**Three-axis gantry robot with two tools**

**Who needs it**
- Medium-sized machining and press shops that lift heavy blanks between pallets and machines.
- They must serve two stations at once. One overhead crane and two people can't keep pace.

**What each tool must do**
- Carry 500 kg, gripper included.
- Travel at least 4.7 m along, 1.0 m across and 0.7 m vertically; along the length one tool may have to make room for the other.
- Move at 0.9 m/s in plan and 0.25 m/s vertically, and accelerate at 1 m/s² in plan.
- Return to a place within 0.5 mm.
- Work two shifts, with up to one full cycle a minute.

**Site**
- Dry indoor hall, ordinary workshop dust, concrete floor 250 mm thick.
- Floor area 8.5 x 3.7 m; 5.4 m clear height.
- Total mass up to 6 t, without the cabinet.
- Pallets enter from the long sides, through openings at least 2.2 m wide.
- Raised tool face at least 2.4 m above the floor.

**Interfaces**
- Tool flange ISO 9409-1-160-6-M10. One tool also takes a gripper with four M12 screws on a 420 mm square.
- 24 V, 5 A and signals at each tool. Air comes with the gripper.
- Supply 380 V three-phase, 10 kW. The control cabinet stands apart and must unplug.

**Safety**
- A load stays up when power fails.
- The tools can't damage each other if control fails.
- Each tool can be locked for service.
- The buyer fences the area.

**Business**
- 20 a year, built to order; a middle-priced product.
- The maker builds special machinery, with fabrication, machining, painting, electrical and assembly departments. Suppliers offer castings, forgings, profiles, gears, hydraulics and automation parts.

## Design

**Two tools over one length**

Both tools need nearly the full length, though not at the same moment. One bridge with two carriages would tie both to the same place along the hall. Two separate gantries would double columns and runways. I put two bridges on one pair of runways, 7000 mm between end columns and 2800 mm apart. Each bridge has 4950 mm or more of travel when the other stands at its end. The price is that one bridge sometimes waits.

A loaded bridge moves 1660 kg, and a loaded carriage with its ram 1130 kg. With the ram at its near limit, one runway carries about 11 kN from each bridge.

**Six columns, open sides**

With two loaded bridges close together on a 7 m span, a 150 x 300 x 8 tube would sag about 9 mm. A middle column at 4040 mm cuts this to 1.6 mm, with the long span taken as simply supported. The narrower opening is still 2530 mm between floor plates.

Columns are 200 x 200 x 8 tube. The ties run only across the ends, at 815 mm, so pallets can enter from the sides. Jack screws level each column; M20 resin anchors go 170 mm into the floor.

**Ram between two beams**

A ram hung beside a single beam would twist it constantly: 7.4 kN at 150 mm or more is over 1.1 kN m. I use two 100 x 250 x 6 beams, 570 mm apart, with the ram midway. They sag about 0.4 mm under 11.1 kN at midspan.

The ram is a 200 x 200 x 6 tube with four size 30 rails. Eight blocks, in two levels 550 mm apart, sit on two guide plates that reach down between the beams. The plates' ends are also the ram's stops. Back plates tie the guides together above and below the deck.

**Driving X and Y**

Long strokes suit rack and pinion; a 5 m screw at 1 m/s would whip. Module 3 helical racks with 20-tooth pinions give 200 mm a turn, so 3000 rpm through 10:1 gives 1.0 m/s.

- X needs 1.8 kN for 1 m/s², rotor included. The drive gives 4.77 x 10 x 0.95 / 0.0318 = 1.4 kN continuously and 4.3 kN at peak.
- Y needs 1.2 kN. Its drive gives 0.97 kN continuously and 2.9 kN at peak.

Four one-second ramps a minute average 1.8 x √(4/60) = 0.46 kN on X, well inside its continuous force.

Driving both ends of a bridge would need a second rack and two more synchronised motors. One drive, on the far truck, tries to skew the bridge: a 2.5 m/s² stop with the load at the near side gives about 7.4 kN m. Blocks 760 mm apart take that with 5 kN each, against a rating of 49.5 kN.

The Y drive hangs between the beams, which saves room on the deck.

**Lifting with a balancer**

Ram and load weigh 758 kg, or 7.4 kN. A 2.5 kW motor through 40:1 and a 24-tooth pinion gives 7.8 kN continuously, which alone leaves almost nothing. A counterweight would add some 470 kg to every horizontal move. A 40/25 hydraulic cylinder at 60 bar pulls 766 mm² x 6 N/mm² = 4.6 kN instead. The motor is left just under 3 kN with full load, and holds an empty ram down with 2.1 kN. The ram's full travel shifts 0.6 l of oil against a 10 l accumulator, so the pull stays fairly even.

The 12 N m brake holds 12 x 40 / 0.0382 = 12.6 kN, enough for the full load without the balancer. The drive's current limit keeps the reducer within 550 N m, or 14.4 kN at the rack. With the 5.6 kN that parts the teeth, the reducer's bearing then sees 15.4 kN of its 16 kN radial rating, and 5.1 kN along the shaft as well, so that peak is to be tested. Before release the supplier must confirm the combined load at the pinion, or the current limit must come down. For service, a valve on the cylinder holds the ram at any height, and a 16 mm pin enters holes at 50 mm pitch.

**Stopping safely**

Long flags begin 270 mm before the buffers on X and Y; from there the stop circuit watches the speed fall. A laser sensor watches the gap between the bridges. From 500 mm between their buffers the stop circuit watches both slow down, as each needs 240 mm from full speed; at a crawl they may come closer. If that fails, two loaded bridges meeting at 1 m/s each bring about 1760 J. Four buffers of 450 J would cover this only with the motors off; still pushing at 4.3 kN over the 35 mm stroke, they add 150 J. So eight buffers meet in pairs. The second bridge's four stand on welded arms, 250 mm long, which keep the loads apart. A buffer's 30 kN puts 25 N/mm² on its 60 x 20 mm arm.

At a runway end, two buffers push a stop with 60 kN. At the upper screws this gives 7.2 kN m / 25 300 mm³ = 285 N/mm², so the 40 mm stop plate is S355. S235 would yield.

**Making twenty a year**

Patterns for castings don't pay at this volume. The frame, bridges and rams are S235 tube and plate, sawn, laser- or plasma-cut, and welded. Welding distorts them, so pads for rails and racks are milled afterwards, with blind threads. Ledges line up the X rails and all the racks. Pads come in lengths that the mill takes in one set-up.

The neck above the tool, the gripper plate and its centring ring are aluminium 6061-T6. The tool disc is steel with both faces ground.

Drive mounts slide 2 mm each way to set each pinion's play. The Y and Z mounts are then dowelled; on X the walls of a milled seat take the drive's force. Rails, racks, pinions, reducers, servo motors, buffers, hand clamps, hydraulics and energy chains are bought.

**Cables**

Each bridge has four sockets low on the far middle column: three motors and one control cable. The cables climb inside the column, run inside the runway and cross to the bridge in a chain of radius 160 mm. Each bridge's chain has its own lane, and the second bridge's arm passes the first chain by 24 mm. A second chain, radius 125 mm, serves the carriage. A third takes the tool cable to the ram, where it runs down inside. Pumps feed oil to felt pinions on every rack.

**Building and servicing it**

Columns go up first, then ties, runways, rails and racks. Each bridge is built with its X drive, lowered slightly to one side and pushed into mesh. The carriage follows in the same way. The ram goes down through the deck with its guides; then come the lift drive, foot, tool flange, balancer and chain. Motors unbolt from their reducers.

**Check against the brief**

- **Payload, 500 kg:** met; with the balancer the lift needs just under 3 kN, against 7.8 kN. Without it, 7.4 kN would leave almost nothing.
- **Travel:** met. Buffer to buffer it is 4950 x 1200 x 800 mm, and the controller stops 10 mm short at each end.
- **Speed and acceleration:** met at 1.0 and 0.3 m/s, with force for over 1 m/s². The last 270 mm of X and Y are for slowing down.
- **Return within 0.5 mm:** to be tested. Under hard braking the lower ends of the guides flex, by about 0.8 mm if untied, and the tool moves more. Settling time matters. The 0.2 mm of play at the teeth, the reducers' play and the tool's flex must first be added up.
- **Duty:** met by the drives; wear is to be tested, and the life of rails, reducers and welds worked out.
- **Floor area and height:** met at about 7.46 x 3.31 m, and 4.87 m with the ram up.
- **Mass under 6 t:** the estimate is 4.5 to 5.1 t, to be weighed.
- **Openings and raised tool:** met at 2.53 m and 2.68 m.
- **Floor:** the 170 mm anchors fit the 250 mm slab; their pull is to be tested on site, once the load from a buffer stop is worked out.
- **Tool interfaces:** met, but for the voltage under load; the flange's recess and holes are to the standard, though its rim is wider, one ram has the 420 mm pattern, and each tool's supply is fused at 6 A. The voltage drop at 5 A isn't worked out yet; if it is too large, the cables need thicker cores.
- **Supply, 10 kW:** to be tested. The motors' ratings add up to 10 kW, but they don't all peak together. At 1 m/s² both tools take 2 x (1.8 + 1.2 + 0.9) = 7.8 kW at the racks; losses come on top, and if they exceed the rest, the ramps must be staggered.
- **Unplugging cabinet:** met with eight sockets and one earth screw.
- **Load held without power:** met by the brake, with 12.6 kN against 7.4 kN.
- **Service lock:** to be tested for height; the valve holds the ram, though a full load traps 7.4 kN / 766 mm² = 97 bar, for which the cylinder must be rated, and a boss welded behind the back plate gives the lock pin 24 mm of thread, as the plate's 12 mm alone would be heavily loaded. Along and across it is met: besides the brakes, a hand clamp on one rail of each bridge and carriage holds 2 kN, more than a person can push. The manual has the clamps opened before the drives are switched on.
- **Collision protection:** to be tested. The eight buffers take 3600 J, against 1760 + 4.3 x 70 = 2060 J with the motors still pushing. The bridges' middles are 1320 mm apart when the buffers meet, and 1320 - 70 = 1250 mm at full stroke; without the arms that would be 1000 mm. The manual bars loads wider than 1150 mm along the runways, which leaves 100 mm for the sway of both rams. That sway is to be tested. For wider loads the arms can be made longer to order, within the 230 mm of travel still to spare.
- **Fence:** the buyer's, and not in the model; it needs interlocked doors.
- **Cost:** not costed.

Weak spots remain. On brakes alone X needs up to 340 mm to stop, so a power failure near an end can reach the buffers; the four there take 1800 J, against 880 J. If a lift tooth or shaft broke, the balancer's pull would only slow a full load; whether the cylinder's hose-burst valve would then shut is to be tested. It is set to about 20 l/min, as a normal descent sends 766 mm² x 0.3 m/s = 14 l/min through it; the jolt on the cylinder is still to be worked out. The lift's buffers are wider than the plate edges that they meet, so their stroke is to be tested too; if it falls short, the edges need strikers like those on X and Y. The rails have wipers but no bellows, so heavy grit would shorten their life.

design.py (build123d, millimetres) builds the pieces and their assembly, and ends with product, the parts list, where each made piece names the folder of its shop programs. Its other words: bodies: what moves as one, the first standing still; joins: how the copies of a body hold; joints: a tree, each at 0 in the pose drawn; stops: copies that meet at the end of a range; loops: pins that close a linkage; couples: gears, screws, belts and cables; cables: drawn only; order: each copy with the way it comes from, and how far; show: about six seconds of the product at work; stands: false if it is held, hung or bolted down; mounted: what a wall, door or bench holds; carries: the load of its use; yearly: how many are made in a year; spec: the ratings, loads, sizes and flows of such a product; drives: what moves each axis; tools: tool points with their payload; tolerances: datums, sizes and fits that matter, by piece. Part 1 of 4:

FILE: design.py
"""Six-column gantry robot with two bridges, each with a carriage and a balanced ram for 500 kg."""
import math
from collections import defaultdict

from build123d import *


# ---------------------------------------------------------------- layout
# x runs along the runways from the first pair of columns, y across from the middle, z up.
LENGTH, MIDDLE, SPAN = 7000, 4040, 2800  # end columns, middle columns, runways
BRIDGE_X = (5300, 6630)  # the two bridges, parked at the far end
RAM_Y = -650  # both carriages, parked at the near side
PARK = 10  # gap to the buffers when parked
Y_TRAVEL, Z_UP, Z_DOWN = 1200, 150, 650
PAYLOAD = 500  # kg on each ram, with its gripper
THIN, RIB, PLATE, THICK = 6, 12, 20, 30  # stock plate
SNIP = 12  # ribs lose their inner corner, to clear the weld, and end in a blunt toe
CLEAR = {6: 6.6, 8: 9, 10: 11, 12: 13.5, 16: 17.5, 20: 22}  # ISO 273 clearance holes
SINK = {8: 15, 12: 20}  # DIN 974 counterbores
PITCH = {6: 1, 8: 1.25, 10: 1.5, 12: 1.75, 16: 2, 20: 2.5, 24: 2, 25: 1.5}  # the last two are fine threads
HEAD = {6: (10, 5), 8: (13, 6), 10: (16, 8), 12: (18, 10), 16: (24, 14)}  # ISO 4762 head and key
SUNK = {10: (22.4, 6), 12: (26.9, 8)}  # ISO 10642 head and key
HEX = {16: (24, 10), 20: (30, 12.5)}  # ISO 4017 across flats and height
WASHER = {6: (6.4, 17, 3), 8: (8.4, 16, 1.6), 12: (13, 24, 2.5)}  # DIN 7349 and ISO 7089: bore, outside, thickness
LEAD_IN = 1  # at the mouth of a spigot's bore
VENT = 8  # in every closed tube


def four(x, y):
    return [(i * x, j * y) for i in (-1, 1) for j in (-1, 1)]


def ring(diameter, count, start=0):
    turns = [math.radians(start + 360 * k / count) for k in range(count)]
    return [(diameter / 2 * math.cos(a), diameter / 2 * math.sin(a)) for a in turns]


def row(length, pitch):
    """Holes at this pitch, the first and last half a pitch from the ends."""
    return [pitch * (k + 0.5) for k in range(round(length / pitch))]


# ---------------------------------------------------------------- columns and ties
# Tubes are (width, height, wall), with corners of twice the wall
# Gussets and ribs are (foot, height).
COLUMN_TUBE = (200, 200, 8)
COLUMN_LENGTH = 2500
COLUMN_FACE = COLUMN_TUBE[0] / 2
COLUMN_Z = 2 * PLATE  # on its base plate and floor plate
CAP_Z = COLUMN_Z + COLUMN_LENGTH
BASE = 400
LONG_REACH = 400  # the end columns' plates reach inward, under the brace
FLOOR_RIM = 15
GROUT_HOLE, DRAIN_HOLE = 260, 160  # in each floor plate, and in the base plate over it
ANCHOR_HOLE, ANCHOR_LENGTH, ANCHOR_DEPTH = 24, 90, 170  # above the floor, and in it
ANCHOR_INSET = 45  # from the plate's edge
ANCHOR_GAP, BRACE_ANCHOR_GAP = 45, 90  # from the middle of that edge; M20 resin anchors stand 90 apart at least
JACK_INSET, JACK_LENGTH = 40, 100  # levelling screws
FOOT_GUSSET, CAP_GUSSET = (92, 220), (68, 200)
GUSSET_AT = 78  # two on each face of the column
CAP = 350
CAP_BOLTS = four(35, 135) + four(128, 135)
CABLE_WAY = 90  # through cap, saddle and runway
BRACE_TUBE = (60, 80, 3)
BRACE_LEAN, BRACE_FOOT = 13, 270  # degrees from upright; from the column's face
BRACE_TIP = 12  # taken off its feather edge
BRACE_LENGTH = BRACE_FOOT / math.sin(math.radians(BRACE_LEAN))
TIE_TUBE = (100, 150, 3)
TIE_Z = 815
TIE_PAD, TIE_BOLTS = (190, 300), four(55, 115)
TIE_LENGTH = SPAN + TIE_PAD[0] - 2 * THIN
# Each bridge has a plate with four sockets, over a hand hole in the far middle column
SOCKET_Z, SOCKET_PLATE, HAND_HOLE = (410, 570), 140, 90
SOCKET_THREAD, SOCKET_AT, SOCKET_SCREWS = 25, 22, four(58, 58)
FRAME_EARTH = (0, 300)  # the screw below them that takes the cabinet's earth lead

# ---------------------------------------------------------------- guides, racks and what every axis has
# Profile rails to ISO 12090-1: width, height, waist, height over the block, gap under it,
# block width, length, steel length, hole square, thread depth; the length of the rail's screws, and their thread in the pad
RAIL_35 = dict(w=34, h=29, waist=25, top=55, gap=7.5, block=70, length=112.4, steel=80, holes=50, deep=12, screw=30, thread=15)
RAIL_30 = dict(w=28, h=26, waist=20.5, top=45, gap=6, block=60, length=97.4, steel=70, holes=40, deep=10, screw=25, thread=13)
RAIL_PITCH, RAIL_SINK = 80, 12  # the caps that close the rails' counterbores are left out
HAND_CLAMP, HAND_CLAMP_HOLES = 44, four(12, 12)  # length along the rail; these hold a bridge or carriage for service
# Helical rack and pinion, module 3, 10 mm from tooth to tooth: 200 mm a turn, and 240 on the lift
MODULE, TOOTH_PITCH = 3, 10
PRESSURE, BACKLASH = 20, 0.2
HELIX = math.acos(math.pi * MODULE / TOOTH_PITCH)
PINION_TEETH, LIFT_TEETH, FELT_TEETH = 20, 24, 16
PINION_R, LIFT_R, FELT_R = (teeth * TOOTH_PITCH / (2 * math.pi) for teeth in (PINION_TEETH, LIFT_TEETH, FELT_TEETH))
RACK = 1000
RACKS = {"X": LENGTH, "Y": 2 * RACK, "Z": RACK}  # each run is butted from such lengths, and drawn as one
RACK_FACE = 29
RACK_BACK, RACK_HOLE = 26, 17  # from the pitch line
RACK_PITCH, RACK_SINK = 125, 9
RACK_PAD, RACK_THREAD = (5, 35), 13  # the pad's edges, from the pitch line
LEDGE = 4  # height of the milled shoulders that line up rails and racks
# Dowels, ISO 8735, with a thread to draw them by. Their holes are reamed through both pieces when these have been set
DOWEL, DOWEL_PITCH = (8, 40), 500
DOWEL_OVER, DOWEL_HOLE = 0.015, 7.99  # m6 in N7, so that none that hangs overhead drops out
RACK_PIN_DEPTH, PIN_HOLE = 13, 22  # blind dowel holes in the pads, and elsewhere
PINION_FACE, SHOULDER = 31, 30  # the shaft's shoulder, from the reducer's flange
# Reducer outputs: shaft and its end, key (DIN 6885 A), pinion's teeth and hub, cap, and the end thread (DIN 332) with its depth
TRAVEL = dict(shaft=32, end=88, key=(10, 8, 50), teeth=PINION_TEETH, hub=50, cap=40, thread=(12, 28), names=("Pinion", "Key", "Pinion cap"))
LIFT = dict(shaft=40, end=112, key=(12, 8, 70), teeth=LIFT_TEETH, hub=60, cap=50, thread=(16, 36), names=("Lift pinion", "Lift key", "Lift pinion cap"))
MESH, LIFT_MESH = (output["end"] - PINION_FACE / 2 for output in (TRAVEL, LIFT))
KEY_SEAT, KEYWAY = 5, 3.3  # DIN 6885, in the shaft and in the hub
FELT_FACE = 25
FELT_PIN, FELT_HEX, FELT_STUD = 12, 17, 15  # its axle
ADJUST = 4  # slots that set each pinion's play
SWITCH, FLAG = (60, 60, 130), (100, 20, 8)  # the lift's limit switch, and the flats that it senses
SWITCH_HEAD, SWITCH_SCREWS = 120, 18  # below its seat; from its middle
TRAVEL_SWITCH, SLOW_HEAD = (*SWITCH[:2], 160), 150  # on X and Y a second head, under the first, senses a long flag
SWITCH_GAP, SWITCH_HOLE = 3, 9  # wide holes let a switch be set 1.5 each way
# From 1 m/s X and Y stop in 200, and 40 more pass before they react. So far before the buffers the long flag begins, and from there the stop circuit
# watches the speed fall; the overtravel head, TRIP before the buffers, is then only ever met at a crawl.
SLOW, TRIP = 270, 5
SLOW_FLAG = (SLOW + 50, *FLAG[1:])
SWITCH_PLUG = (0, -SWITCH[1] / 2 - 15, -30)
LARGE_BUFFER, SMALL_BUFFER = (75, 50, 12, 30), (50, 50, 10, 32)  # diameter, height, stud, its length
BUFFER_STROKE = 35
STRIKER, STRIKER_THREAD = (LARGE_BUFFER[0], RIB), 21  # discs on the plates' edges, which meet a buffer's whole face
# Energy chains of X and Y: height and width, outside and inside; length and width of an end bracket
CARRIER, CARRIER_ROOM, CARRIER_END = (50, 72), (38, 50), 80
CARRIER_SCREWS = four(25, 32)
PUMP, RESERVOIR = (70, 70, 55), (60, 65)  # oil for the felt pinions
BOX_LUG, LUG_T = 12, 4  # screw lugs of the pumps and junction boxes

# ---------------------------------------------------------------- runways
RUNWAY_TUBE = (150, 300, 8)
RUNWAY_Z = CAP_Z + 2 * PLATE
RUNWAY_TOP = RUNWAY_Z + RUNWAY_TUBE[1]
RUNWAY_START, RUNWAY_END = PLATE - CAP / 2, LENGTH + CAP / 2 - PLATE
SPLICE = MIDDLE - 100  # two lengths meet over the middle column, as the saw takes 6 m
LIFT_HOLE = 90
RUNWAY_HOLES = (LENGTH / 2 - 650, LENGTH / 2 + 650)
DUCT_TAPS = [(760 + 890 * k + i * 50, -35) for k in range(7) for i in (-1, 1)]  # pairs of M8 along the far runway's outer face, for a duct's brackets
OUTER_GUSSET, INNER_GUSSET = (92, 140), (92, 70)
END_SLOPE, END_HOLE = 200, 70  # of the end plates
REST_PAD, REST_X = (230, 150), 1020
X_RAIL = 3630  # two lengths a runway, these go on so that no block runs off
X_RAIL_PAD, X_RAIL_PADS = (1440, 50), 5  # pads come in lengths that the mill takes in one set-up
X_RAIL_Y, X_PITCH_Y = 30, -59  # rail and the rack's pitch line, outward from the runway's middle
X_PAD_HEIGHT = 22
X_SEAT = RUNWAY_TOP + X_PAD_HEIGHT
# Two buffers at their full stroke push a stop with 60 kN: 285 N/mm2 in its plate, and 71 kN in each upper screw, which bears 91.
STOP_OUTLINE, STOP_T = ((65, 0), (65, 120), (95, 150), (95, 230)), 40  # its right half
STOP_Z = RUNWAY_TOP - 100
STOP_BOLTS = [(i * 40, y) for i in (-1, 1) for y in (25, 72)]
STOP_BUFFERS = [(-55, 192), (55, 192)]
# Behind the far runway each bridge has an energy chain in a lane of its own
X_TRAY, X_TRAY_SPAN = (220, 35, 3), (3060, 6950)
X_LANES, X_FEEDS = (250, 145), (3150, 4180)  # outward from the runway's middle; where the links start from the fixed ends
X_BEND, X_STRAIGHT = 160, 2950  # radius, and the two runs together: 2875 at most hangs free

# ---------------------------------------------------------------- bridges
# On a truck, x runs from the bridge's middle and y outward from the runway's.
TRUCK = 970  # over its strikers
TRUCK_END = TRUCK / 2 - STRIKER[1]
BUMPER_ARM = (60, PLATE, 250)  # these carry the second bridge's buffers toward the first, and keep the loads apart
TRUCK_OUT, TRUCK_STEP, TRUCK_IN = 90, -105, -290  # its edges
BLOCK_SEAT, BLOCK_SEAT_Y = 2, -20  # milled out of the underside when the bridge is welded
TRUCK_Z = X_SEAT + RAIL_35["top"] - BLOCK_SEAT
TRUCK_BORE = 100
X_BLOCK = 380
X_PLATE, X_PLATE_R, X_PLATE_PLAY = (170, 150), 20, 0.1  # the X drive's plate, which slides between the walls of its seat
X_PLATE_SEAT, X_PLATE_SCREWS = 8, four(70, 25)
HEAD_ROOM = 18  # for the heads of the reducer's screws
X_PINION_Y = X_PITCH_Y - PINION_R
X_FELT, X_SWITCH = 120, 185
X_SWITCH_Y = -RUNWAY_TUBE[0] / 2 - FLAG[2] - SWITCH_GAP - SWITCH[1] / 2
X_PUMP_AT = (150, -25)
BRIDGE_BOX, BRIDGE_BOX_AT = (110, 140, 70), (-167, -80)
SENSOR_HOLE, TRUCK_WAYS = 20, [BRIDGE_BOX_AT, (-195, -120)]  # each passes an M12 plug
# Under the second bridge a laser sensor measures the gap to a reflector under the first; from 500 between their buffers the stop circuit watches both slow down
RANGER, RANGER_AT, RANGER_EYE, RANGER_PLUG = (60, 40, 90), (0, -185), 70, (-45, 0, -20)
X_ARM, X_ARM_AT = (100, 100, 6), (-100, 10)  # an angle that takes the energy chain along: its heel and root
TRUCK_EARTH = (-127, -192)
BEAM_TUBE = (100, 250, 6)
BEAM_X = 285
BEAM_IN, BEAM_OUT = BEAM_X - BEAM_TUBE[0] / 2, BEAM_X + BEAM_TUBE[0] / 2
BEAM_Z = TRUCK_Z + THICK
BEAM_LENGTH = SPAN + 2 * (TRUCK_OUT - RIB)
BEAM_HOLE_Y = 520
BEAM_GUSSET, BEAM_GUSSET_Y = (135, 230), -84
BEAM_TOE, BEAM_END_HOLE = 65, 55  # of the end plates
CROSS_TUBE = (80, 200, 4)
Y_SEAT = BEAM_Z + BEAM_TUBE[1] + PLATE
Y_RAIL, Y_RAIL_X = 2400, 295
Y_PAD_LENGTH = 1370  # two on each beam, as the mill takes no more in one set-up
Y_PAD, Y_RACK_PAD = 50, (-75, 25)  # width; edges, from the rail's middle
Y_PINION, Y_FELT = (180, 470), 390  # from the ram's axis; the drive stays a buffer's height short of the cross beam
Y_PITCH_X = Y_PINION[0] + PINION_R
Y_RACK_START = 1140
Y_STOP, Y_STOP_WIDTH = (125, 125, 12), 80  # a length of angle
Y_STOP_BOLTS = (60, 100)
STOP_RIB, STOP_RIB_AT = (100, 100), 30
TAP_ROOM = 16  # in the beam's wall, under the stops' threads
# The carriage's energy chain lies on an angle outside the first beam; its cables come to it through the beam
Y_TRAY, Y_TRAY_SPAN = (110, 25, 3), (-630, 170)
Y_LANE, Y_FEED = -395, 70
Y_BEND, Y_STRAIGHT = 125, 700

# ---------------------------------------------------------------- carriages, measured from the ram's axis
CARRIAGE, CARRIAGE_Y = 700, (-515, 635)
CARRIAGE_T = 24  # milled on both faces
SPACER = (70, 60, 30)
CARRIAGE_Z = Y_SEAT + RAIL_30["top"] + SPACER[2]
DECK = CARRIAGE_Z + CARRIAGE_T
Y_STOP_AT = -(RAM_Y + CARRIAGE_Y[0]) + STRIKER[1] + PARK + LARGE_BUFFER[1]
Y_BLOCKS, BLOCK_SINK = (-180, 400), 8  # the near pair stands beside the lift's pinion, so that the plate lies flat on its blocks
Y_CLAMP = 235  # the hand clamp, on the rail beside the rack
OPENING, OPENING_Y = 400, (-165, 122)  # for the ram and its guides
ROUND_WINDOW, SQUARE_WINDOW = (195, 515, 130), (195, 315, 85)  # x, y, size: over the Y pinion and the rack's screws
WINDOW_R = 12
Y_FLANGE_Z = Y_SEAT + RACK_FACE / 2 - MESH
HANGER = (50, 120, CARRIAGE_Z - Y_FLANGE_Z - PLATE)  # the Y drive hangs between the beams
HANGER_X = 100
HANGER_BOLTS, HANGER_SINK = 45, 13
HANGER_PINS = [(-14, -20), (14, 20)]
Y_SWITCH = (FLAG[2] + SWITCH_GAP + SWITCH[1] / 2 - BEAM_IN, 190)
Y_ARM, Y_ARM_AT = (-45, 105), (Y_LANE, 170)  # a plate that takes the energy chain along: its ends, from the chain's bracket
Y_ARM_SCREWS = [(88, -25), (88, 25)]
Y_PUMP_AT = (105, 240)
CARRIAGE_BOX, CARRIAGE_BOX_AT = (190, 160, 80), (-35, 490)
Z_MOTOR_WAY, SENSOR_WAY = (-243, -440, 40), (-35, 612, SENSOR_HOLE)  # x, y, diameter of two cable holes
CARRIAGE_EARTH = (5, 360)
CYLINDER_Y = 285
# The balancer pulls 4.6 kN at 60 bar: the lift is left 2.9 kN with the full load, and holds 2.1 kN down with none.
# Before the lift's drive is touched, the valve on the cylinder is shut, which holds the ram at any height, and the lock pin is let into the ram.
GLAND_END, CAP_END, PISTON = 30, 20, 40
SPARE = BUFFER_STROKE + 5  # of the piston's stroke, at each end of the ram's travel
BARREL, BARREL_TOP = 75, 785
BARREL_SPAN = (BARREL_TOP - CAP_END - PISTON - Z_UP - Z_DOWN - 2 * SPARE - GLAND_END, BARREL_TOP)  # below and above the deck
BORE, ROD = 40, 25
CYLINDER_FLANGE, ACCUMULATOR_FLANGE = (120, 12, 98), (224, 12, 202)  # diameter, thickness, bolt circle
ACCUMULATOR, ACCUMULATOR_AT = (180, 670), (-35, 475)

# ---------------------------------------------------------------- rams and their guides
RAM_TUBE, RAM_LENGTH = (200, 200, 6), 1570
RAM_Z = 2750
RAM_FACE, RAM_TOP = RAM_TUBE[0] / 2, RAM_Z + RAM_LENGTH
RAM_FLANGE, FLANGE_BOLTS = 220, four(80, 80)
LOCK_AT, LOCK_PITCH = (50, 3470), 50  # x and z of the lock pin, which faces a row of holes in the ram's back
LOCK_PIN, LOCK_THREAD, LOCK_BOSS = 16, 24, 40
Z_RAIL, Z_PAD = 1520, 40
Z_RAIL_Y, Z_RAIL_Z = 65, 2780
Z_RACK_TOP, Z_PINION_Z = 4300, 3500
Z_RACK_SEAT = 28  # high enough for the pinion's end bolt to pass the ram
Z_FELT = 100  # above the pinion
Z_SWITCH = (-50, RAM_FACE + FLAG[2] + SWITCH_GAP + SWITCH[1] / 2)
TOOL_WAY = (-40, RAM_TOP - 45, 40)  # x, z, diameter of the tool cable's way into the ram
TOOL_SOCKET_Z = RAM_Z + 60
LEAD_WAY = (TOOL_WAY[0], -160, 40)  # x, y, diameter of the way through the foot plate for the gripper's lead
TOP_PLATE, TOP_HOLE = (400, 250), 85
TOP_BUFFERS = four(175, 90)
FOOT_PLATE, FOOT_TAPS = (400, 780), four(160, 350)
FOOT_BUFFERS = [(-175, 40), (175, 40)]
FOOT_Z = RAM_Z - 2 * PLATE
NECK, NECK_BORE = (200, 125), 80
SPIGOT, SPIGOT_PLAY = 8, 0.05
DISC, DISC_T = 400, 29
DISC_RIM, DISC_SINK = ring(350, 12, 15), 13
# Tool face: ISO 9409-1-160-6-M10, with its 100 H7 recess and its 10 H7 pin hole midway between two threads
RECESS, TOOL_CIRCLE = 100, 160
TOOL_PIN, PIN_DEPTH = 10, 14
TOOL_PIN_AT, TOOL_BOLTS = ring(TOOL_CIRCLE, 1), ring(TOOL_CIRCLE, 6, 30)
NECK_BOLTS, DISC_BOLTS = ring(TOOL_CIRCLE, 6, 15), ring(TOOL_CIRCLE, 6, -15)  # one pattern, from above and from below
FOOT_PINS = ring(TOOL_CIRCLE, 2)
CLOCK_PIN, CLOCK_PROUD = FOOT_PINS[1:], 10  # this one stands proud into the neck, and another under it clocks the disc
TOOL_Z = FOOT_Z - NECK[1] - DISC_T
GRIPPER_PLATE, GRIPPER_HOLES = 480, four(210, 210)
GRIPPER_BOLTS = DISC_RIM[1::3]
GRIPPER_SEAT, CENTRING, RING_PLAY = 6, 14, 0.02  # depth of its seat for the h7 centring ring, which is bonded in, and that ring's length
PIN_LENGTH, PIN_SEAT = 20, 9  # its pin, and that pin's hole
GUIDE_X = RAM_FACE + PLATE + RAIL_30["top"]
GUIDE_Z = RAM_Z - PLATE + SMALL_BUFFER[1] + Z_UP  # the guides' ends are the ram's stops
GUIDE = (RAM_TOP + PLATE - SMALL_BUFFER[1] - Z_DOWN - GUIDE_Z, 236, 22)
Z_BLOCKS = (GUIDE_Z + 80, GUIDE_Z + GUIDE[0] - 80)
Z_BLOCK_SINK = 11
# A welded bracket holds each guide plate: its foot, from the plate's back, and an upright with three ribs
GUIDE_FOOT = (1, 133)
GUIDE_UPRIGHT = (GUIDE_Z + GUIDE[0] - DECK - PLATE, GUIDE[1], RIB)
GUIDE_RIB, GUIDE_RIBS = (108, 245), (-104, 0, 104)
GUIDE_PINS = [(80, -52), (80, 52)]
GUIDE_BOLTS = [(x + i * 28, y) for i in (-1, 1) for x, y in GUIDE_PINS]
UPRIGHT_BOLTS = [(z, y) for z in (30, 125, 238) for _, y in GUIDE_PINS]
BACK_PLATE, BACK_BOLTS = (390, 220), (20, 140)
BACK_Z = (DECK + 10, GUIDE_Z + 10)  # the second back plate ties the guides' lower ends
Z_FLANGE_Y = -RAM_FACE - Z_RACK_SEAT - RACK_FACE / 2 - LIFT_MESH
Z_UPRIGHT = (220, 255)  # the lift drive's bracket
Z_FOOT, Z_FOOT_Y = (280, 195), -60
Z_RIB, Z_RIB_AT = (140, 220), 91
Z_FOOT_PINS = [(-120, -15), (120, -15)]
Z_FOOT_BOLTS = [(x, y + i * 50) for x, y in Z_FOOT_PINS for i in (-1, 1)]

# ---------------------------------------------------------------- energy chains and cables
LINK, LINK_H, LINK_W = 85, 55, 100  # pitch, height, width
LINK_BEND = 36  # degrees from link to link in the loop
CHEEK, LINK_PIN, LINK_PLAY = 5, 18, 0.3
LINK_ROOM, LINK_MOUTH = (LINK_H - 8, LINK_W - 4 * CHEEK - 2 * LINK_PLAY), 30
STANDING, LOOPING, HANGING = 11, 8, 3  # links in the standing run, in reach of the loop, and in the hanging run
ARC = 4  # links in the loop at one time
CHAIN_AT, CHAIN_FOOT = (-285, 548), 40
CHAIN_FLANGE, CHAIN_SCREWS = (105, 100, 8), four(42, 30)
CHAIN_WAY = 40
CHAIN_REACH = LINK * sum(math.sin(math.radians(LINK_BEND * k)) for k in range(1, ARC + 1))
ARM_END, ARM_Z = (CHAIN_AT[0], CHAIN_AT[1] - CHAIN_REACH), RAM_TOP + 2 * PLATE
ARM_SCREWS = [(-145, 108), (-105, 108)]
CHAIN_HANG = DECK + CHAIN_FOOT + (STANDING + LOOPING - ARC - HANGING) * LINK - ARM_Z - THIN
# Diameters
MOTOR_CABLE, CONTROL_CABLE, TOOL_CABLE, SENSOR_CABLE, EARTH_WIRE = 14, 12, 12, 6, 4
PIPE, OIL_LINE = 10, 4  # the balancer's steel pipe has a wall of 1
BEND = 3.2  # least radius of a bend that doesn't move, in diameters
# A bridge's four cables run two by two: their places in the column, and half their pitch
HARNESS, HARNESS_AT = {"x": (-1, -1), "control": (-1, 1), "y": (1, -1), "z": (1, 1)}, 8
BEAM_AXIS = BEAM_Z + BEAM_TUBE[1] / 2
CONTROL_WAY = (SPAN / 2 + BRIDGE_BOX_AT[1], HARNESS_AT, 20)  # y, height over the beam's axis, diameter
# Heights of the middle of each energy chain's lower and upper run
X_UPPER, Y_UPPER = BEAM_Z + X_ARM[1] + CARRIER[0] / 2, CARRIAGE_Z - THIN - CARRIER[0] / 2
X_LOWER, Y_LOWER = X_UPPER - 2 * X_BEND, Y_UPPER - 2 * Y_BEND
# Grommets: hole, bore, depth. The first three only guard an edge; the others grip their cable.
GROMMETS = {"Harness grommet": (LIFT_HOLE, LIFT_HOLE - 10, RUNWAY_TUBE[2]), "Beam grommet": (BEAM_END_HOLE, BEAM_END_HOLE - 10, RIB),
            "Lead grommet": (LEAD_WAY[2], LEAD_WAY[2] - 10, PLATE), "Control grommet": (CONTROL_WAY[2], CONTROL_CABLE, BEAM_TUBE[2]),
            "Motor grommet": (Z_MOTOR_WAY[2], MOTOR_CABLE, THIN), "Tool grommet": (CHAIN_WAY, TOOL_CABLE, THIN),
            "Sensor grommet": (SENSOR_HOLE, SENSOR_CABLE, THIN)}
GROMMET_GRIP = (0.05, 2)  # larger than its hole by this share, and by so much at most

# ---------------------------------------------------------------- drives
# Motor: square, length, pilot, bolt circle, shaft, rated N m
# Reducer: square, pilot, bolt circle, thread, length to the motor or to the bevel stage's axis, ratio
# X and Y move 1660 and 1130 kg; rotors of 10 and 7 kg cm2 keep the ratio of inertias under 20.
# most: N m that the reducer bears at its output; the drive's current limit keeps the motor within it.
DRIVES = {
    "X": dict(motor=(100, 185, 95, 115, 19), torque=4.77, reducer=(115, 110, 130, 8, 280), ratio=10, gain=0.95, most=230, output=TRAVEL),
    "Y": dict(motor=(100, 166, 95, 115, 19), torque=3.18, reducer=(100, 90, 120, 8, 110), ratio=10, gain=0.97, most=160, output=TRAVEL),
    "Z": dict(motor=(130, 240, 110, 145, 22), torque=7.96, reducer=(142, 130, 165, 10, 160), ratio=40, gain=0.94, most=550, output=LIFT),
}
RPM, OVERLOAD = 3000, 3
MOTOR_FLANGE, MOTOR_SHAFT = 12, 45
BEVEL_ARM = 110  # from the X reducer's axis to its motor
HUB, SUN = (36, 56), 12  # the reducer's input shaft
CLAMP, CLAMP_SCREW = (54, 8, 28), (18, 6, 18)  # its slit collar: diameter, from, to; the screw's seat
RUN = 0.1  # play of the parts that move inside a bought unit
FELT_REACH = {"X": TRUCK_Z - X_SEAT - RACK_FACE / 2, "Y": CARRIAGE_Z - Y_SEAT - RACK_FACE / 2, "Z": LIFT_MESH - PLATE}

LOW, HIGH = (Align.CENTER, Align.CENTER, Align.MIN), (Align.CENTER, Align.CENTER, Align.MAX)
X, Y, Z = Vector(1, 0, 0), Vector(0, 1, 0), Vector(0, 0, 1)


def at(x, y, z, up=Z, along=None):
    """A place whose own z points up and whose own x points along."""
    return Location(Plane((x, y, z), along or (Y if abs(up.X) > 0.5 else X), up))


def inlet(axis):
    """The motor's face on its reducer; z points into the reducer."""
    length = DRIVES[axis]["reducer"][4]
    return at(0, BEVEL_ARM, -length, -Y, X) if axis == "X" else at(0, 0, -length, Z, -Y)


def anchors(reach):
    side = BASE / 2 - ANCHOR_INSET
    inner = ANCHOR_GAP if reach == BASE / 2 else BRACE_ANCHOR_GAP
    return four(side, ANCHOR_GAP) + [(i * x, y) for i in (-1, 1) for x, y in ((ANCHOR_GAP, side), (inner, ANCHOR_INSET - reach))]


def jacks(reach):
    side = BASE / 2 - JACK_INSET
    return [(i * side, y) for i in (-1, 1) for y in (side, JACK_INSET - reach)]


def block_holes(rail, centres):
    return [(x + u, y + v) for x, y in centres for u, v in four(rail["holes"] / 2, rail["holes"] / 2)]


def box_lugs(box):
    return [(i * (35 - box[0] / 2), i * (box[1] / 2 + BOX_LUG)) for i in (-1, 1)]


def moved(points, x, y):
    return [(u + x, v + y) for u, v in points]


# Hole patterns that two pieces, or a piece and its screws, share
X_BLOCK_HOLES = block_holes(RAIL_35, [(-X_BLOCK, X_RAIL_Y), (X_BLOCK, X_RAIL_Y)])
Y_BLOCK_HOLES = block_holes(RAIL_30, [(i * Y_RAIL_X, y) for i in (-1, 1) for y in Y_BLOCKS])
Y_BLOCK_HOLES += moved(HAND_CLAMP_HOLES, Y_RAIL_X, Y_CLAMP)
X_CLAMP_HOLES = moved(HAND_CLAMP_HOLES, 0, X_RAIL_Y)
Z_BLOCK_HOLES = block_holes(RAIL_30, [(z - GUIDE_Z, i * Z_RAIL_Y) for i in (-1, 1) for z in Z_BLOCKS])
SWITCH_TAPS = [(-SWITCH_SCREWS, 0), (SWITCH_SCREWS, 0)]
X_SWITCH_HOLES = moved(SWITCH_TAPS, X_SWITCH, X_SWITCH_Y) + moved(SWITCH_TAPS, *RANGER_AT)
DECK_SWITCH_HOLES = [p for i in (-SWITCH_SCREWS, SWITCH_SCREWS) for p in ((Y_SWITCH[0], Y_SWITCH[1] + i), (Z_SWITCH[0] + i, Z_SWITCH[1]))]
HANGER_HOLES = [(HANGER_X, Y_PINION[1] + i * HANGER_BOLTS) for i in (-1, 1)]
CHAIN_HOLES = [(v, u) for u, v in CHAIN_SCREWS]
CARRIAGE_LUGS = moved([(-x, y) for x, y in box_lugs(CARRIAGE_BOX)], *CARRIAGE_BOX_AT) + moved([(y, x) for x, y in box_lugs(PUMP)], *Y_PUMP_AT)
X_RAIL_TAPS, Y_RAIL_TAPS, Z_RAIL_TAPS = ([(x, 0) for x in row(length, RAIL_PITCH)] for length in (X_RAIL_PAD[0], Y_RAIL / 2, Z_RAIL))
RACK_TAPS, RACK_PINS = ([(x, RACK_HOLE) for x in row(RACK, pitch)] for pitch in (RACK_PITCH, DOWEL_PITCH))
Y_STOP_TAPS = [(Y_STOP_AT + y, 0) for y in Y_STOP_BOLTS]
Y_LEDGE = (Y_PITCH_X + RACK_BACK - Y_RAIL_X, -RAIL_30["w"] / 2)  # the rib between rack and rail
BEAM_TAP_ROOM = [(i * y, BEAM_X - Y_RAIL_X) for i in (-1, 1) for y, _ in Y_STOP_TAPS]
X_DRIVE_AT = (0, X_PINION_Y)
X_FELT_AT, Y_FELT_AT, Z_FELT_AT = (X_FELT, X_PITCH_Y - FELT_R), (Y_PITCH_X - FELT_R, Y_FELT), (LIFT_R - FELT_R, Z_FELT)
X_PLATE_TAPS = moved(X_PLATE_SCREWS, *X_DRIVE_AT)
TRUCK_M6 = moved(box_lugs(BRIDGE_BOX), *BRIDGE_BOX_AT) + moved(box_lugs(PUMP), *X_PUMP_AT) + [TRUCK_EARTH]
DECK_M6 = moved(CHAIN_HOLES, *CHAIN_AT) + CARRIAGE_LUGS + [CARRIAGE_EARTH]
DECK_M8 = moved(ring(CYLINDER_FLANGE[2], 4), 0, CYLINDER_Y) + moved(ring(ACCUMULATOR_FLANGE[2], 4), *ACCUMULATOR_AT) + moved(Y_ARM_SCREWS, *Y_ARM_AT)
DECK_M12 = [(i * (GUIDE_X + GUIDE[2] + x), y) for i in (-1, 1) for x, y in GUIDE_BOLTS] + moved(Z_FOOT_BOLTS, -LIFT_R, Z_FLANGE_Y + Z_FOOT_Y)
DECK_PINS = [(i * (GUIDE_X + GUIDE[2] + x), y) for i in (-1, 1) for x, y in GUIDE_PINS] + moved(Z_FOOT_PINS, -LIFT_R, Z_FLANGE_Y + Z_FOOT_Y)
DECK_PINS += moved(HANGER_PINS, HANGER_X, Y_PINION[1])
HANGER_TAPS, HANGER_DEPTH = [(0, -HANGER_BOLTS), (0, HANGER_BOLTS)], 26
BACK_TAPS, BACK_DEPTH = [(low - GUIDE_Z + z, 0) for low in BACK_Z for z in BACK_BOLTS], 21
GUIDE_TAPS = moved(UPRIGHT_BOLTS, DECK + PLATE - GUIDE_Z, 0)
LOCK_TAP = [(-LOCK_AT[0], LOCK_AT[1] - BACK_Z[0])]
LOCK_HOLES = [(LOCK_AT[1] - RAM_Z + z, -LOCK_AT[0]) for z in range(-Z_UP, Z_DOWN + 1, LOCK_PITCH)]
BACK_HOLES = [(i * (GUIDE_X + GUIDE[2] / 2), z) for i in (-1, 1) for z in BACK_BOLTS]
END_PLATE_TAPS = moved(STOP_BOLTS, 0, STOP_Z - RUNWAY_Z)
HAND_HOLES = [(z - COLUMN_Z, 0) for z in SOCKET_Z]
COLUMN_M6 = [p for hole in HAND_HOLES for p in moved(SOCKET_SCREWS, *hole)] + [(FRAME_EARTH[1] - COLUMN_Z, FRAME_EARTH[0])]
X_TRAY_ENDS = [(X_TRAY_SPAN[1] - x + CARRIER_END / 2, RUNWAY_TUBE[0] / 2 + X_TRAY[0] - y) for x, y in zip(X_FEEDS, X_LANES)]
X_TRAY_HOLES = [p for end in X_TRAY_ENDS for p in moved(CARRIER_SCREWS, *end)]
Y_TRAY_END = (Y_TRAY_SPAN[1] - Y_FEED - CARRIER_END / 2, Y_LANE + BEAM_OUT + Y_TRAY[0])
Y_TRAY_HOLES = moved(CARRIER_SCREWS, *Y_TRAY_END)
CROSSWISE_SCREWS = [(v, u) for u, v in CARRIER_SCREWS]
# The faces of the edges that carry strikers, and the places on them
TRUCK_EDGES = [Plane((i * TRUCK_END, 0, STOP_Z + STOP_BUFFERS[0][1] - TRUCK_Z), Y, -i * X) for i in (-1, 1)]
DECK_EDGES = [Plane((0, y, CARRIAGE_T / 2), X, -i * Y) for i, y in zip((-1, 1), CARRIAGE_Y)]
TRUCK_STRIKERS, DECK_STRIKERS = [(y, 0) for y, _ in STOP_BUFFERS], [(-Y_RAIL_X, 0), (Y_RAIL_X, 0)]
Y_STOP_HOLES, Y_BUFFER_Z = [(Y_STOP_WIDTH / 2, y) for y in Y_STOP_BOLTS], DECK - CARRIAGE_T / 2 - Y_SEAT
CLAMP_PLACE = at(*CLAMP_SCREW, Y)


def x_arm(n):
    """The length of a bridge's chain arm, and the holes for the chain's bracket."""
    middle = X_LANES[n - 1] - X_ARM_AT[1]
    return middle + CARRIER_END / 2 + 5, moved(CROSSWISE_SCREWS, middle, X_ARM[0] / 2)


def y_rack_holes(side):
    """Threads for rail and rack, dowels, and threads for the stop in the near (1) or far (-1) rack pad; x runs from the bridge's middle to the near side."""
    taps, pins = ([(x - Y_RACK_START, Y_PITCH_X + RACK_HOLE - Y_RAIL_X) for x in row(RACKS["Y"], pitch) if side * (x - Y_RACK_START) > 0]
                  for pitch in (RACK_PITCH, DOWEL_PITCH))
    return [(side * x, y) for x, y in Y_RAIL_TAPS] + taps, pins, [(side * x, y) for x, y in Y_STOP_TAPS]


def key_place(output):
    return at(output["shaft"] / 2 - KEY_SEAT, 0, (SHOULDER + output["end"]) / 2, X, Z)


def reducer_bolts(axis):
    return ring(DRIVES[axis]["reducer"][2], 4, 45)


# ================================================================ features that many pieces share
def drill(points, diameter, depth, face=Plane.XY):
    """Holes that run from a face along its normal."""
    with Locations(face), Locations(*points):
        Cylinder(diameter / 2, depth, align=LOW, mode=Mode.SUBTRACT)


def tap(points, size, depth, face):
    """Blind threads, drilled three pitches deeper."""
    drill(points, size, depth, face)
    drill(points, round(size - PITCH[size] + 0.01, 1), depth + 3 * PITCH[size], face)


def sink(points, diameter, depth, top):
    """Counterbores from the top face."""
    drill(points, diameter, depth, Plane.XY.offset(top - depth))


def dowel_holes(points, depth, z, into=-1, diameter=DOWEL_HOLE):
    """Blind holes for dowels, down or up from the height z; they end in the drill's point."""
    with Locations(*[at(*p, z, into * Z) for p in points]):
        Cylinder(diameter / 2, depth, align=LOW, mode=Mode.SUBTRACT)
        with Locations((0, 0, depth)):
            Cone(diameter / 2, 0, 0.3 * DOWEL[0], align=LOW, mode=Mode.SUBTRACT)


def countersink(points, size, top):
    """Holes for ISO 10642 screws, from the top face."""
    drill(points, CLEAR[size], top)
    with Locations(Plane.XY.offset(top)), Locations(*points):
        Cone(size / 2, SUNK[size][0] / 2, (SUNK[size][0] - size) / 2, align=HIGH, mode=Mode.SUBTRACT)


def lead_in(point, diameter, z, into=-1):
    """The chamfer at the mouth of a bore that takes a spigot."""
    with Locations(at(*point, z, into * Z)):
        Cone(diameter / 2 + LEAD_IN, diameter / 2, LEAD_IN, align=LOW, mode=Mode.SUBTRACT)


def slab(width, length, thickness, radius=5, y=0):
    with BuildPart() as piece:
        with BuildSketch(), Locations((0, y)):
            RectangleRounded(width, length, radius)
        extrude(amount=thickness)
    return piece.part


def profile(corners, thickness):
    with BuildPart() as piece:
        with BuildSketch():
            Polygon(*corners, align=None)
        extrude(amount=thickness, dir=Z)
    return piece.part


def gusset(size, thickness=RIB):
    out, high = size
    return profile([(SNIP, 0), (out, 0), (out, SNIP), (SNIP, high), (0, high), (0, SNIP)], thickness)


def tube(section, length, start=0):
    """A hollow section along x."""
    width, height, wall = section
    with BuildPart() as piece:
        with BuildSketch(Plane.YZ.offset(start)):
            RectangleRounded(width, height, 2 * wall)
            RectangleRounded(width - 2 * wall, height - 2 * wall, wall, mode=Mode.SUBTRACT)
        extrude(amount=length)
    return piece.part


def angle_bar(section, length):
    """An angle along x, with its heel on the axis."""
    width, height, wall = section
    with BuildPart() as piece:
        with BuildSketch(Plane.YZ):
            Polygon((0, 0), (width, 0), (width, wall), (wall, wall), (wall, height), (0, height), align=None)
        extrude(amount=length)
    return piece.part


def pad(ends, edges, seat, taps, thread, pins=(), ledge=None):
    """A flat on a tube; its seat, the ledge (ends, edges) beside it and its blind holes are cut after welding."""
    with BuildPart() as piece:
        for xs, ys, height in [(ends, edges, seat)] + ([(*ledge, seat + LEDGE)] if ledge else []):
            with Locations((sum(xs) / 2, sum(ys) / 2)):
                Box(abs(xs[1] - xs[0]), ys[1] - ys[0], height, align=LOW)
        tap([(x, -y) for x, y in taps], 8, thread, Plane((0, 0, seat), X, -Z))
        if pins:
            dowel_holes(pins, RACK_PIN_DEPTH, seat)
    return piece.part


def rack_pad(seat):
    """For one length of rack, whose back bears on the ledge; y runs from the pitch line."""
    return pad((0, RACK), RACK_PAD, seat, RACK_TAPS, RACK_THREAD, RACK_PINS, ((0, RACK), (RACK_BACK, RACK_PAD[1])))


def side_wall(section, side=1):
    """The face from which holes pass a tube's wall at +y (or -y); its points are (x, z) at +y."""
    return Plane((0, side * section[0] / 2, 0), X, -side * Y)


def top_wall(section, side=1):
    """The face from which holes pass a tube's wall at +z (or -z); its points are (x, y) at -z."""
    return Plane((0, 0, side * section[1] / 2), X, -side * Z)


# ================================================================ columns and ties
def floor_plate(reach):
    with BuildPart() as piece:
        add(slab(BASE + 2 * FLOOR_RIM, BASE / 2 + reach + 2 * FLOOR_RIM, PLATE, y=(BASE / 2 - reach) / 2))
        drill(anchors(reach), ANCHOR_HOLE, PLATE)
        drill([(0, 0)], GROUT_HOLE, PLATE)
    return piece.part


def base_plate(reach):
    with BuildPart() as piece:
        add(slab(BASE, BASE / 2 + reach, PLATE, y=(BASE / 2 - reach) / 2))
        drill(anchors(reach), ANCHOR_HOLE, PLATE)
        drill(jacks(reach), 20, PLATE)
        drill([(0, 0)], DRAIN_HOLE, PLATE)
    return piece.part


def make_floor_plate():
    return floor_plate(BASE / 2)


def make_long_floor_plate():
    return floor_plate(LONG_REACH)


def make_base_plate():
    return base_plate(BASE / 2)


def make_long_base_plate():
    return base_plate(LONG_REACH)


def make_column_tube():
    return tube(COLUMN_TUBE, COLUMN_LENGTH)


def make_supply_column_tube():
    with BuildPart() as piece:
        add(make_column_tube())
        drill(HAND_HOLES, HAND_HOLE, COLUMN_TUBE[2], top_wall(COLUMN_TUBE, -1))
        drill(COLUMN_M6, 6, COLUMN_TUBE[2], top_wall(COLUMN_TUBE, -1))
    return piece.part


def make_socket_plate():
    """Its sockets are fitted and wired outside the column."""
    with BuildPart() as piece:
        add(slab(SOCKET_PLATE, SOCKET_PLATE, THIN))
        drill(four(SOCKET_AT, SOCKET_AT), SOCKET_THREAD, THIN)
        drill(SOCKET_SCREWS, CLEAR[6], THIN)
    return piece.part


def make_foot_gusset():
    return gusset(FOOT_GUSSET)


def make_cap_gusset():
    return gusset(CAP_GUSSET)


def make_cap_plate():
    with BuildPart() as piece:
        add(slab(CAP, CAP, PLATE))
        drill(CAP_BOLTS, 20, PLATE)
        drill([(0, 0)], CABLE_WAY, PLATE)
    return piece.part


def make_brace():
    """Cut to lie flat on the floor at its foot, and on the column at its head."""
    depth, slope = BRACE_TUBE[0], math.tan(math.radians(BRACE_LEAN))
    with BuildPart() as piece:
        add(tube(BRACE_TUBE, BRACE_LENGTH - BRACE_TIP))
        with BuildSketch():
            Polygon((0, depth / 2), (0, -depth / 2), (depth * slope, -depth / 2), align=None)
            Polygon((BRACE_LENGTH, depth / 2), (BRACE_LENGTH - depth / slope, -depth / 2), (BRACE_LENGTH, -depth / 2), align=None)
        extrude(amount=BRACE_TUBE[1], both=True, mode=Mode.SUBTRACT)
        drill([(depth, 0)], VENT, BRACE_TUBE[2], side_wall(BRACE_TUBE, -1))
    return piece.part


def make_tie_pad():
    with BuildPart() as piece:
        add(slab(*TIE_PAD, PLATE))
        drill(TIE_BOLTS, 16, PLATE)
    return piece.part


def make_tie_tube():
    with BuildPart() as piece:
        add(tube(TIE_TUBE, TIE_LENGTH, -TIE_LENGTH / 2))
        drill([(0, 0)], VENT, TIE_TUBE[2], top_wall(TIE_TUBE, -1))
    return piece.part


def make_tie_flange():
    with BuildPart() as piece:
        add(slab(*TIE_PAD, RIB))
        drill(TIE_BOLTS, CLEAR[16], RIB)
    return piece.part


def make_tie_cap():
    width, height, wall = TIE_TUBE
    return slab(width - wall, height - wall, THIN, 1.5 * wall)


# ================================================================ runways
def make_long_runway_tube():
    with BuildPart() as piece:
        add(tube(RUNWAY_TUBE, SPLICE - RUNWAY_START, RUNWAY_START))
        drill([(RUNWAY_HOLES[0], 0)], LIFT_HOLE, RUNWAY_TUBE[0], side_wall(RUNWAY_TUBE))
    return piece.part


def make_short_runway_tube():
    with BuildPart() as piece:
        add(tube(RUNWAY_TUBE, RUNWAY_END - SPLICE, SPLICE))
        drill([(RUNWAY_HOLES[1], 0)], LIFT_HOLE, RUNWAY_TUBE[0], side_wall(RUNWAY_TUBE))
        drill([(MIDDLE, 0)], CABLE_WAY, RUNWAY_TUBE[2], top_wall(RUNWAY_TUBE, -1))
    return piece.part


def far_tube(length):
    """A length of the far runway, with the duct's threads that fall on it."""
    box = length.bounding_box()
    with BuildPart() as piece:
        add(length)
        drill([(x, z) for x, z in DUCT_TAPS if box.min.X < x < box.max.X], 8, RUNWAY_TUBE[2], side_wall(RUNWAY_TUBE))
    return piece.part


def make_long_far_runway_tube():
    return far_tube(make_long_runway_tube())


def make_short_far_runway_tube():
    return far_tube(make_short_runway_tube())


def make_saddle():
    with BuildPart() as piece:
        add(slab(CAP, CAP, PLATE))
        drill(CAP_BOLTS, CLEAR[20], PLATE)
        drill([(0, 0)], CABLE_WAY, PLATE)
    return piece.part


def make_outer_gusset():
    return gusset(OUTER_GUSSET)


def make_inner_gusset():
    return gusset(INNER_GUSSET)


def make_runway_end_plate():
    half, height, toe = RUNWAY_TUBE[0] / 2, RUNWAY_TUBE[1], RUNWAY_TUBE[0] / 2 + OUTER_GUSSET[0]
    with BuildPart() as piece:
        add(profile([(-toe, 0), (toe, 0), (toe, SNIP), (half, END_SLOPE), (half, height), (-half, height),
                     (-half, INNER_GUSSET[1] + SNIP), (-toe, SNIP)], PLATE))
        drill([(0, height / 2)], END_HOLE, PLATE)
        drill(END_PLATE_TAPS, 16, PLATE)
    return piece.part


def make_rest_pad():
    return slab(*REST_PAD, PLATE)


def make_x_rail_pad():
    length, width = X_RAIL_PAD
    return pad((0, length), (-width / 2, width / 2), X_PAD_HEIGHT, X_RAIL_TAPS, RAIL_35["thread"], ledge=((0, length), (RAIL_35["w"] / 2, width / 2)))


def make_x_rack_pad():
    return rack_pad(X_PAD_HEIGHT)


def make_x_stop_plate():
    with BuildPart() as piece:
        with BuildSketch() as outline:
            Polygon(*STOP_OUTLINE, *[(-x, y) for x, y in reversed(STOP_OUTLINE)], align=None)
            fillet(outline.vertices().group_by(Axis.Y)[-1], LARGE_BUFFER[0] / 2)
        extrude(amount=STOP_T)
        drill(STOP_BOLTS, CLEAR[16], STOP_T)
        drill(STOP_BUFFERS, LARGE_BUFFER[2], STOP_T)
    return piece.part


def make_x_tray():
    with BuildPart() as piece:
        add(angle_bar(X_TRAY, X_TRAY_SPAN[1] - X_TRAY_SPAN[0]))
        drill(X_TRAY_HOLES, CLEAR[6], X_TRAY[2])
    return piece.part


def make_flag():
    with BuildPart() as piece:
        Box(*FLAG, align=LOW)
    return piece.part


def make_slow_flag():
    with BuildPart() as piece:
        Box(*SLOW_FLAG, align=LOW)
    return piece.part


def make_striker():
    with BuildPart() as piece:
        Cylinder(STRIKER[0] / 2, STRIKER[1], align=LOW)
        countersink([(0, 0)], 12, STRIKER[1])
    return piece.part


# ================================================================ bridges
def make_truck_plate():
    """The same at both ends of a bridge: only the far one carries a drive."""
    right = [(BEAM_OUT + RIB, TRUCK_IN), (BEAM_OUT + RIB, TRUCK_STEP), (TRUCK_END, TRUCK_STEP), (TRUCK_END, TRUCK_OUT)]
    with BuildPart() as piece:
        with BuildSketch() as outline:
            Polygon(*right, *[(-x, y) for x, y in reversed(right)], align=None)
            fillet(outline.vertices(), 5)
        extrude(amount=THICK)
        with BuildSketch(), Locations((0, BLOCK_SEAT_Y)):
            Rectangle(TRUCK, TRUCK_OUT - BLOCK_SEAT_Y, align=(Align.CENTER, Align.MIN))
        extrude(amount=BLOCK_SEAT, mode=Mode.SUBTRACT)
        with BuildSketch(Plane.XY.offset(THICK)), Locations(X_DRIVE_AT):
            RectangleRounded(X_PLATE[0], X_PLATE[1] + ADJUST, X_PLATE_R)
        extrude(amount=-X_PLATE_SEAT, mode=Mode.SUBTRACT)
        drill([X_DRIVE_AT], TRUCK_BORE, THICK)
        drill(X_BLOCK_HOLES + X_CLAMP_HOLES, CLEAR[8], THICK)
        drill(moved(reducer_bolts("X"), *X_DRIVE_AT), HEAD_ROOM, THICK)
        drill(X_PLATE_TAPS, 8, THICK)
        drill(TRUCK_M6, 6, THICK)
        drill(X_SWITCH_HOLES, SWITCH_HOLE, THICK)
        drill([X_FELT_AT], 10, THICK)
        drill(TRUCK_WAYS, SENSOR_HOLE, THICK)
        for edge in TRUCK_EDGES:
            tap(TRUCK_STRIKERS, 12, STRIKER_THREAD, edge)
    return piece.part


def make_bumper_arm():
    """Its end at z = 0 is welded to a truck's edge; the other takes a buffer."""
    with BuildPart() as piece:
        Box(*BUMPER_ARM, align=HIGH)
        tap([(0, 0)], 12, STRIKER_THREAD, Plane.XY.offset(-BUMPER_ARM[2]))
    return piece.part


def x_arm_bar(n):
    length, holes = x_arm(n)
    with BuildPart() as piece:
        add(angle_bar(X_ARM, length))
        drill(holes, CLEAR[6], X_ARM[2])
    return piece.part


def make_long_x_arm():
    return x_arm_bar(1)


def make_short_x_arm():
    return x_arm_bar(2)


def make_bridge_beam():
    with BuildPart() as piece:
        add(tube(BEAM_TUBE, BEAM_LENGTH, -BEAM_LENGTH / 2))
        drill([(-BEAM_HOLE_Y, 0), (BEAM_HOLE_Y, 0)], LIFT_HOLE, BEAM_TUBE[0], side_wall(BEAM_TUBE))
        drill([(CONTROL_WAY[0], -CONTROL_WAY[1])], CONTROL_WAY[2], BEAM_TUBE[2], side_wall(BEAM_TUBE, -1))
        drill(BEAM_TAP_ROOM, TAP_ROOM, BEAM_TUBE[2], top_wall(BEAM_TUBE))
    return piece.part


def make_cross_beam():
    with BuildPart() as piece:
        add(tube(CROSS_TUBE, 2 * BEAM_IN, -BEAM_IN))
        drill([(0, 0)], VENT, CROSS_TUBE[2], side_wall(CROSS_TUBE))
    return piece.part


def make_beam_end_plate():
    half, height = BEAM_TUBE[0] / 2, BEAM_TUBE[1]
    with BuildPart() as piece:
        add(profile([(-half - BEAM_TOE, 0), (half + BEAM_GUSSET[0], 0), (half + BEAM_GUSSET[0], SNIP), (half, height),
                     (-half, height), (-half - BEAM_TOE, SNIP)], RIB))
        drill([(0, height / 2)], BEAM_END_HOLE, RIB)
    return piece.part


def make_beam_gusset():
    return gusset(BEAM_GUSSET)


def make_y_rail_pad():
    """It has no ledge: its rail is set parallel to the other by running the carriage along."""
    with BuildPart() as piece:
        add(pad((0, Y_PAD_LENGTH), (-Y_PAD / 2, Y_PAD / 2), PLATE, Y_RAIL_TAPS, RAIL_30["thread"]))
        drill(Y_STOP_TAPS, 12, PLATE)
    return piece.part

def y_rack_pad(side):
    """Seats a rail and, on its overhanging edge, the rack; one rib lines up both."""
    taps, pins, stop = y_rack_holes(side)
    with BuildPart() as piece:
        add(pad((0, side * Y_PAD_LENGTH), Y_RACK_PAD, PLATE, taps, RAIL_30["thread"], pins, ((0, side * Y_RAIL / 2), Y_LEDGE)))
        drill(stop, 12, PLATE)
    return piece.part


def make_y_rack_pad():
    return y_rack_pad(-1)


def make_near_y_rack_pad():
    return y_rack_pad(1)


def make_y_tray():
    with BuildPart() as piece:
        add(angle_bar(Y_TRAY, Y_TRAY_SPAN[1] - Y_TRAY_SPAN[0]))
        drill(Y_TRAY_HOLES, CLEAR[6], Y_TRAY[2])
    return piece.part


def make_y_stop():
    with BuildPart() as piece:
        add(angle_bar(Y_STOP, Y_STOP_WIDTH))
        drill(Y_STOP_HOLES, CLEAR[12], Y_STOP[2])
        drill([(0, 0)], LARGE_BUFFER[2], Y_STOP[2], Plane((Y_STOP_WIDTH / 2, 0, Y_BUFFER_Z), X, Y))
    return piece.part


def make_stop_rib():
    return gusset(STOP_RIB, THIN)


def make_x_drive_plate():
    """Slides toward the rack to set the pinion's play, while the walls of its seat take the drive's force."""
    with BuildPart() as piece:
        with BuildSketch():
            RectangleRounded(X_PLATE[0] - X_PLATE_PLAY, X_PLATE[1], X_PLATE_R + 1)
            with Locations(*X_PLATE_SCREWS):
                SlotCenterToCenter(ADJUST, CLEAR[8], 90, mode=Mode.SUBTRACT)
        extrude(amount=RIB)
        drill([(0, 0)], DRIVES["X"]["reducer"][1], RIB)
        lead_in((0, 0), DRIVES["X"]["reducer"][1], RIB)
        drill(reducer_bolts("X"), CLEAR[8], RIB)
    return piece.part


def pinion_cap(output):
    """Draws a pinion against its shaft's shoulder"""
    with BuildPart() as piece:
        Cylinder(output["cap"] / 2, THIN, align=LOW)
        drill([(0, 0)], CLEAR[output["thread"][0]], THIN)
    return piece.part


def make_pinion_cap():
    return pinion_cap(TRAVEL)


def make_lift_pinion_cap():
    return pinion_cap(LIFT)


# ================================================================ carriages
def make_carriage_plate():
    t = CARRIAGE_T
    with BuildPart() as piece:
        with BuildSketch():
            with Locations((0, sum(CARRIAGE_Y) / 2)):
                RectangleRounded(CARRIAGE, CARRIAGE_Y[1] - CARRIAGE_Y[0], 5)
            with Locations((0, sum(OPENING_Y) / 2)):
                RectangleRounded(OPENING, OPENING_Y[1] - OPENING_Y[0], WINDOW_R / 2, mode=Mode.SUBTRACT)
            with Locations(SQUARE_WINDOW[:2]):
                RectangleRounded(SQUARE_WINDOW[2], SQUARE_WINDOW[2], WINDOW_R, mode=Mode.SUBTRACT)
        extrude(amount=t)
        for x, y, diameter in (ROUND_WINDOW, Z_MOTOR_WAY, SENSOR_WAY, (*CHAIN_AT, CHAIN_WAY), (0, CYLINDER_Y, BARREL + 3)):
            drill([(x, y)], diameter, t)
        drill(Y_BLOCK_HOLES, CLEAR[8], t)
        sink(Y_BLOCK_HOLES, SINK[8], BLOCK_SINK, t)
        drill(HANGER_HOLES, CLEAR[12], t)
        sink(HANGER_HOLES, SINK[12], HANGER_SINK, t)
        drill(DECK_SWITCH_HOLES, SWITCH_HOLE, t)
        drill(DECK_M12, 12, t)
        drill([Y_FELT_AT], 10, t)
        drill(DECK_M8, 8, t)
        drill(DECK_M6, 6, t)
        drill(DECK_PINS, DOWEL_HOLE, t)
        for edge in DECK_EDGES:
            tap(DECK_STRIKERS, 12, STRIKER_THREAD, edge)
    return piece.part


def make_y_arm():
    with BuildPart() as piece:
        with BuildSketch(), Locations((sum(Y_ARM) / 2, 0)):
            RectangleRounded(Y_ARM[1] - Y_ARM[0], CARRIER_END, 5)
        extrude(amount=THIN)
        drill(CROSSWISE_SCREWS, CLEAR[6], THIN)
        drill(Y_ARM_SCREWS, CLEAR[8], THIN)
    return piece.part


def make_block_spacer():
    """Faced in sets of four, to bring the carriage level."""
    with BuildPart() as piece:
        Box(*SPACER, align=LOW)
        drill(block_holes(RAIL_30, [(0, 0)]), CLEAR[8], SPACER[2])
    return piece.part


def make_clamp_spacer():
    """Faced with the block spacers."""
    with BuildPart() as piece:
        Box(HAND_CLAMP, HAND_CLAMP, SPACER[2], align=LOW)
        drill(HAND_CLAMP_HOLES, CLEAR[8], SPACER[2])
    return piece.part


def make_y_hanger():
    with BuildPart() as piece:
        Box(*HANGER, align=LOW)
        tap(HANGER_TAPS, 12, HANGER_DEPTH, Plane.XY)
        tap(HANGER_TAPS, 12, HANGER_DEPTH, Plane((0, 0, HANGER[2]), X, -Z))
        dowel_holes(HANGER_PINS, PIN_HOLE, 0, 1)
        dowel_holes(HANGER_PINS, PIN_HOLE, HANGER[2])
    return piece.part


def make_y_drive_plate():
    """Slides in its slots to set the pinion's play, and is then dowelled."""
    frame, pilot = DRIVES["Y"]["reducer"][:2]
    back = HANGER_X - Y_PINION[0]
    with BuildPart() as piece:
        with BuildSketch():
            with Locations((back - HANGER[0] / 2, 0)):
                RectangleRounded(frame / 2 - back + HANGER[0] / 2, HANGER[1], 5, align=(Align.MIN, Align.CENTER))
            with Locations(*moved(HANGER_TAPS, back, 0)):
                SlotCenterToCenter(ADJUST, CLEAR[12], mode=Mode.SUBTRACT)
        extrude(amount=PLATE)
        drill([(0, 0)], pilot, PLATE)
        lead_in((0, 0), pilot, 0, 1)
        drill(reducer_bolts("Y"), CLEAR[8], PLATE)
        drill(moved(HANGER_PINS, back, 0), DOWEL_HOLE, PLATE)
    return piece.part


def make_guide_plate():
    """Carries four blocks of the ram's rails on its milled face, and reaches down between the beams."""
    length, width, t = GUIDE
    with BuildPart() as piece:
        Box(length, width, t, align=(Align.MIN, Align.CENTER, Align.MIN))
        drill(Z_BLOCK_HOLES, CLEAR[8], t)
        sink(Z_BLOCK_HOLES, SINK[8], Z_BLOCK_SINK, t)
        drill(GUIDE_TAPS, 12, t)
        for side in (-1, 1):
            tap(BACK_TAPS, 10, BACK_DEPTH, Plane((0, side * width / 2, t / 2), X, -side * Y))
    return piece.part


def make_guide_upright():
    with BuildPart() as piece:
        Box(*GUIDE_UPRIGHT, align=(Align.MIN, Align.CENTER, Align.MIN))
        drill(UPRIGHT_BOLTS, CLEAR[12], RIB)
    return piece.part
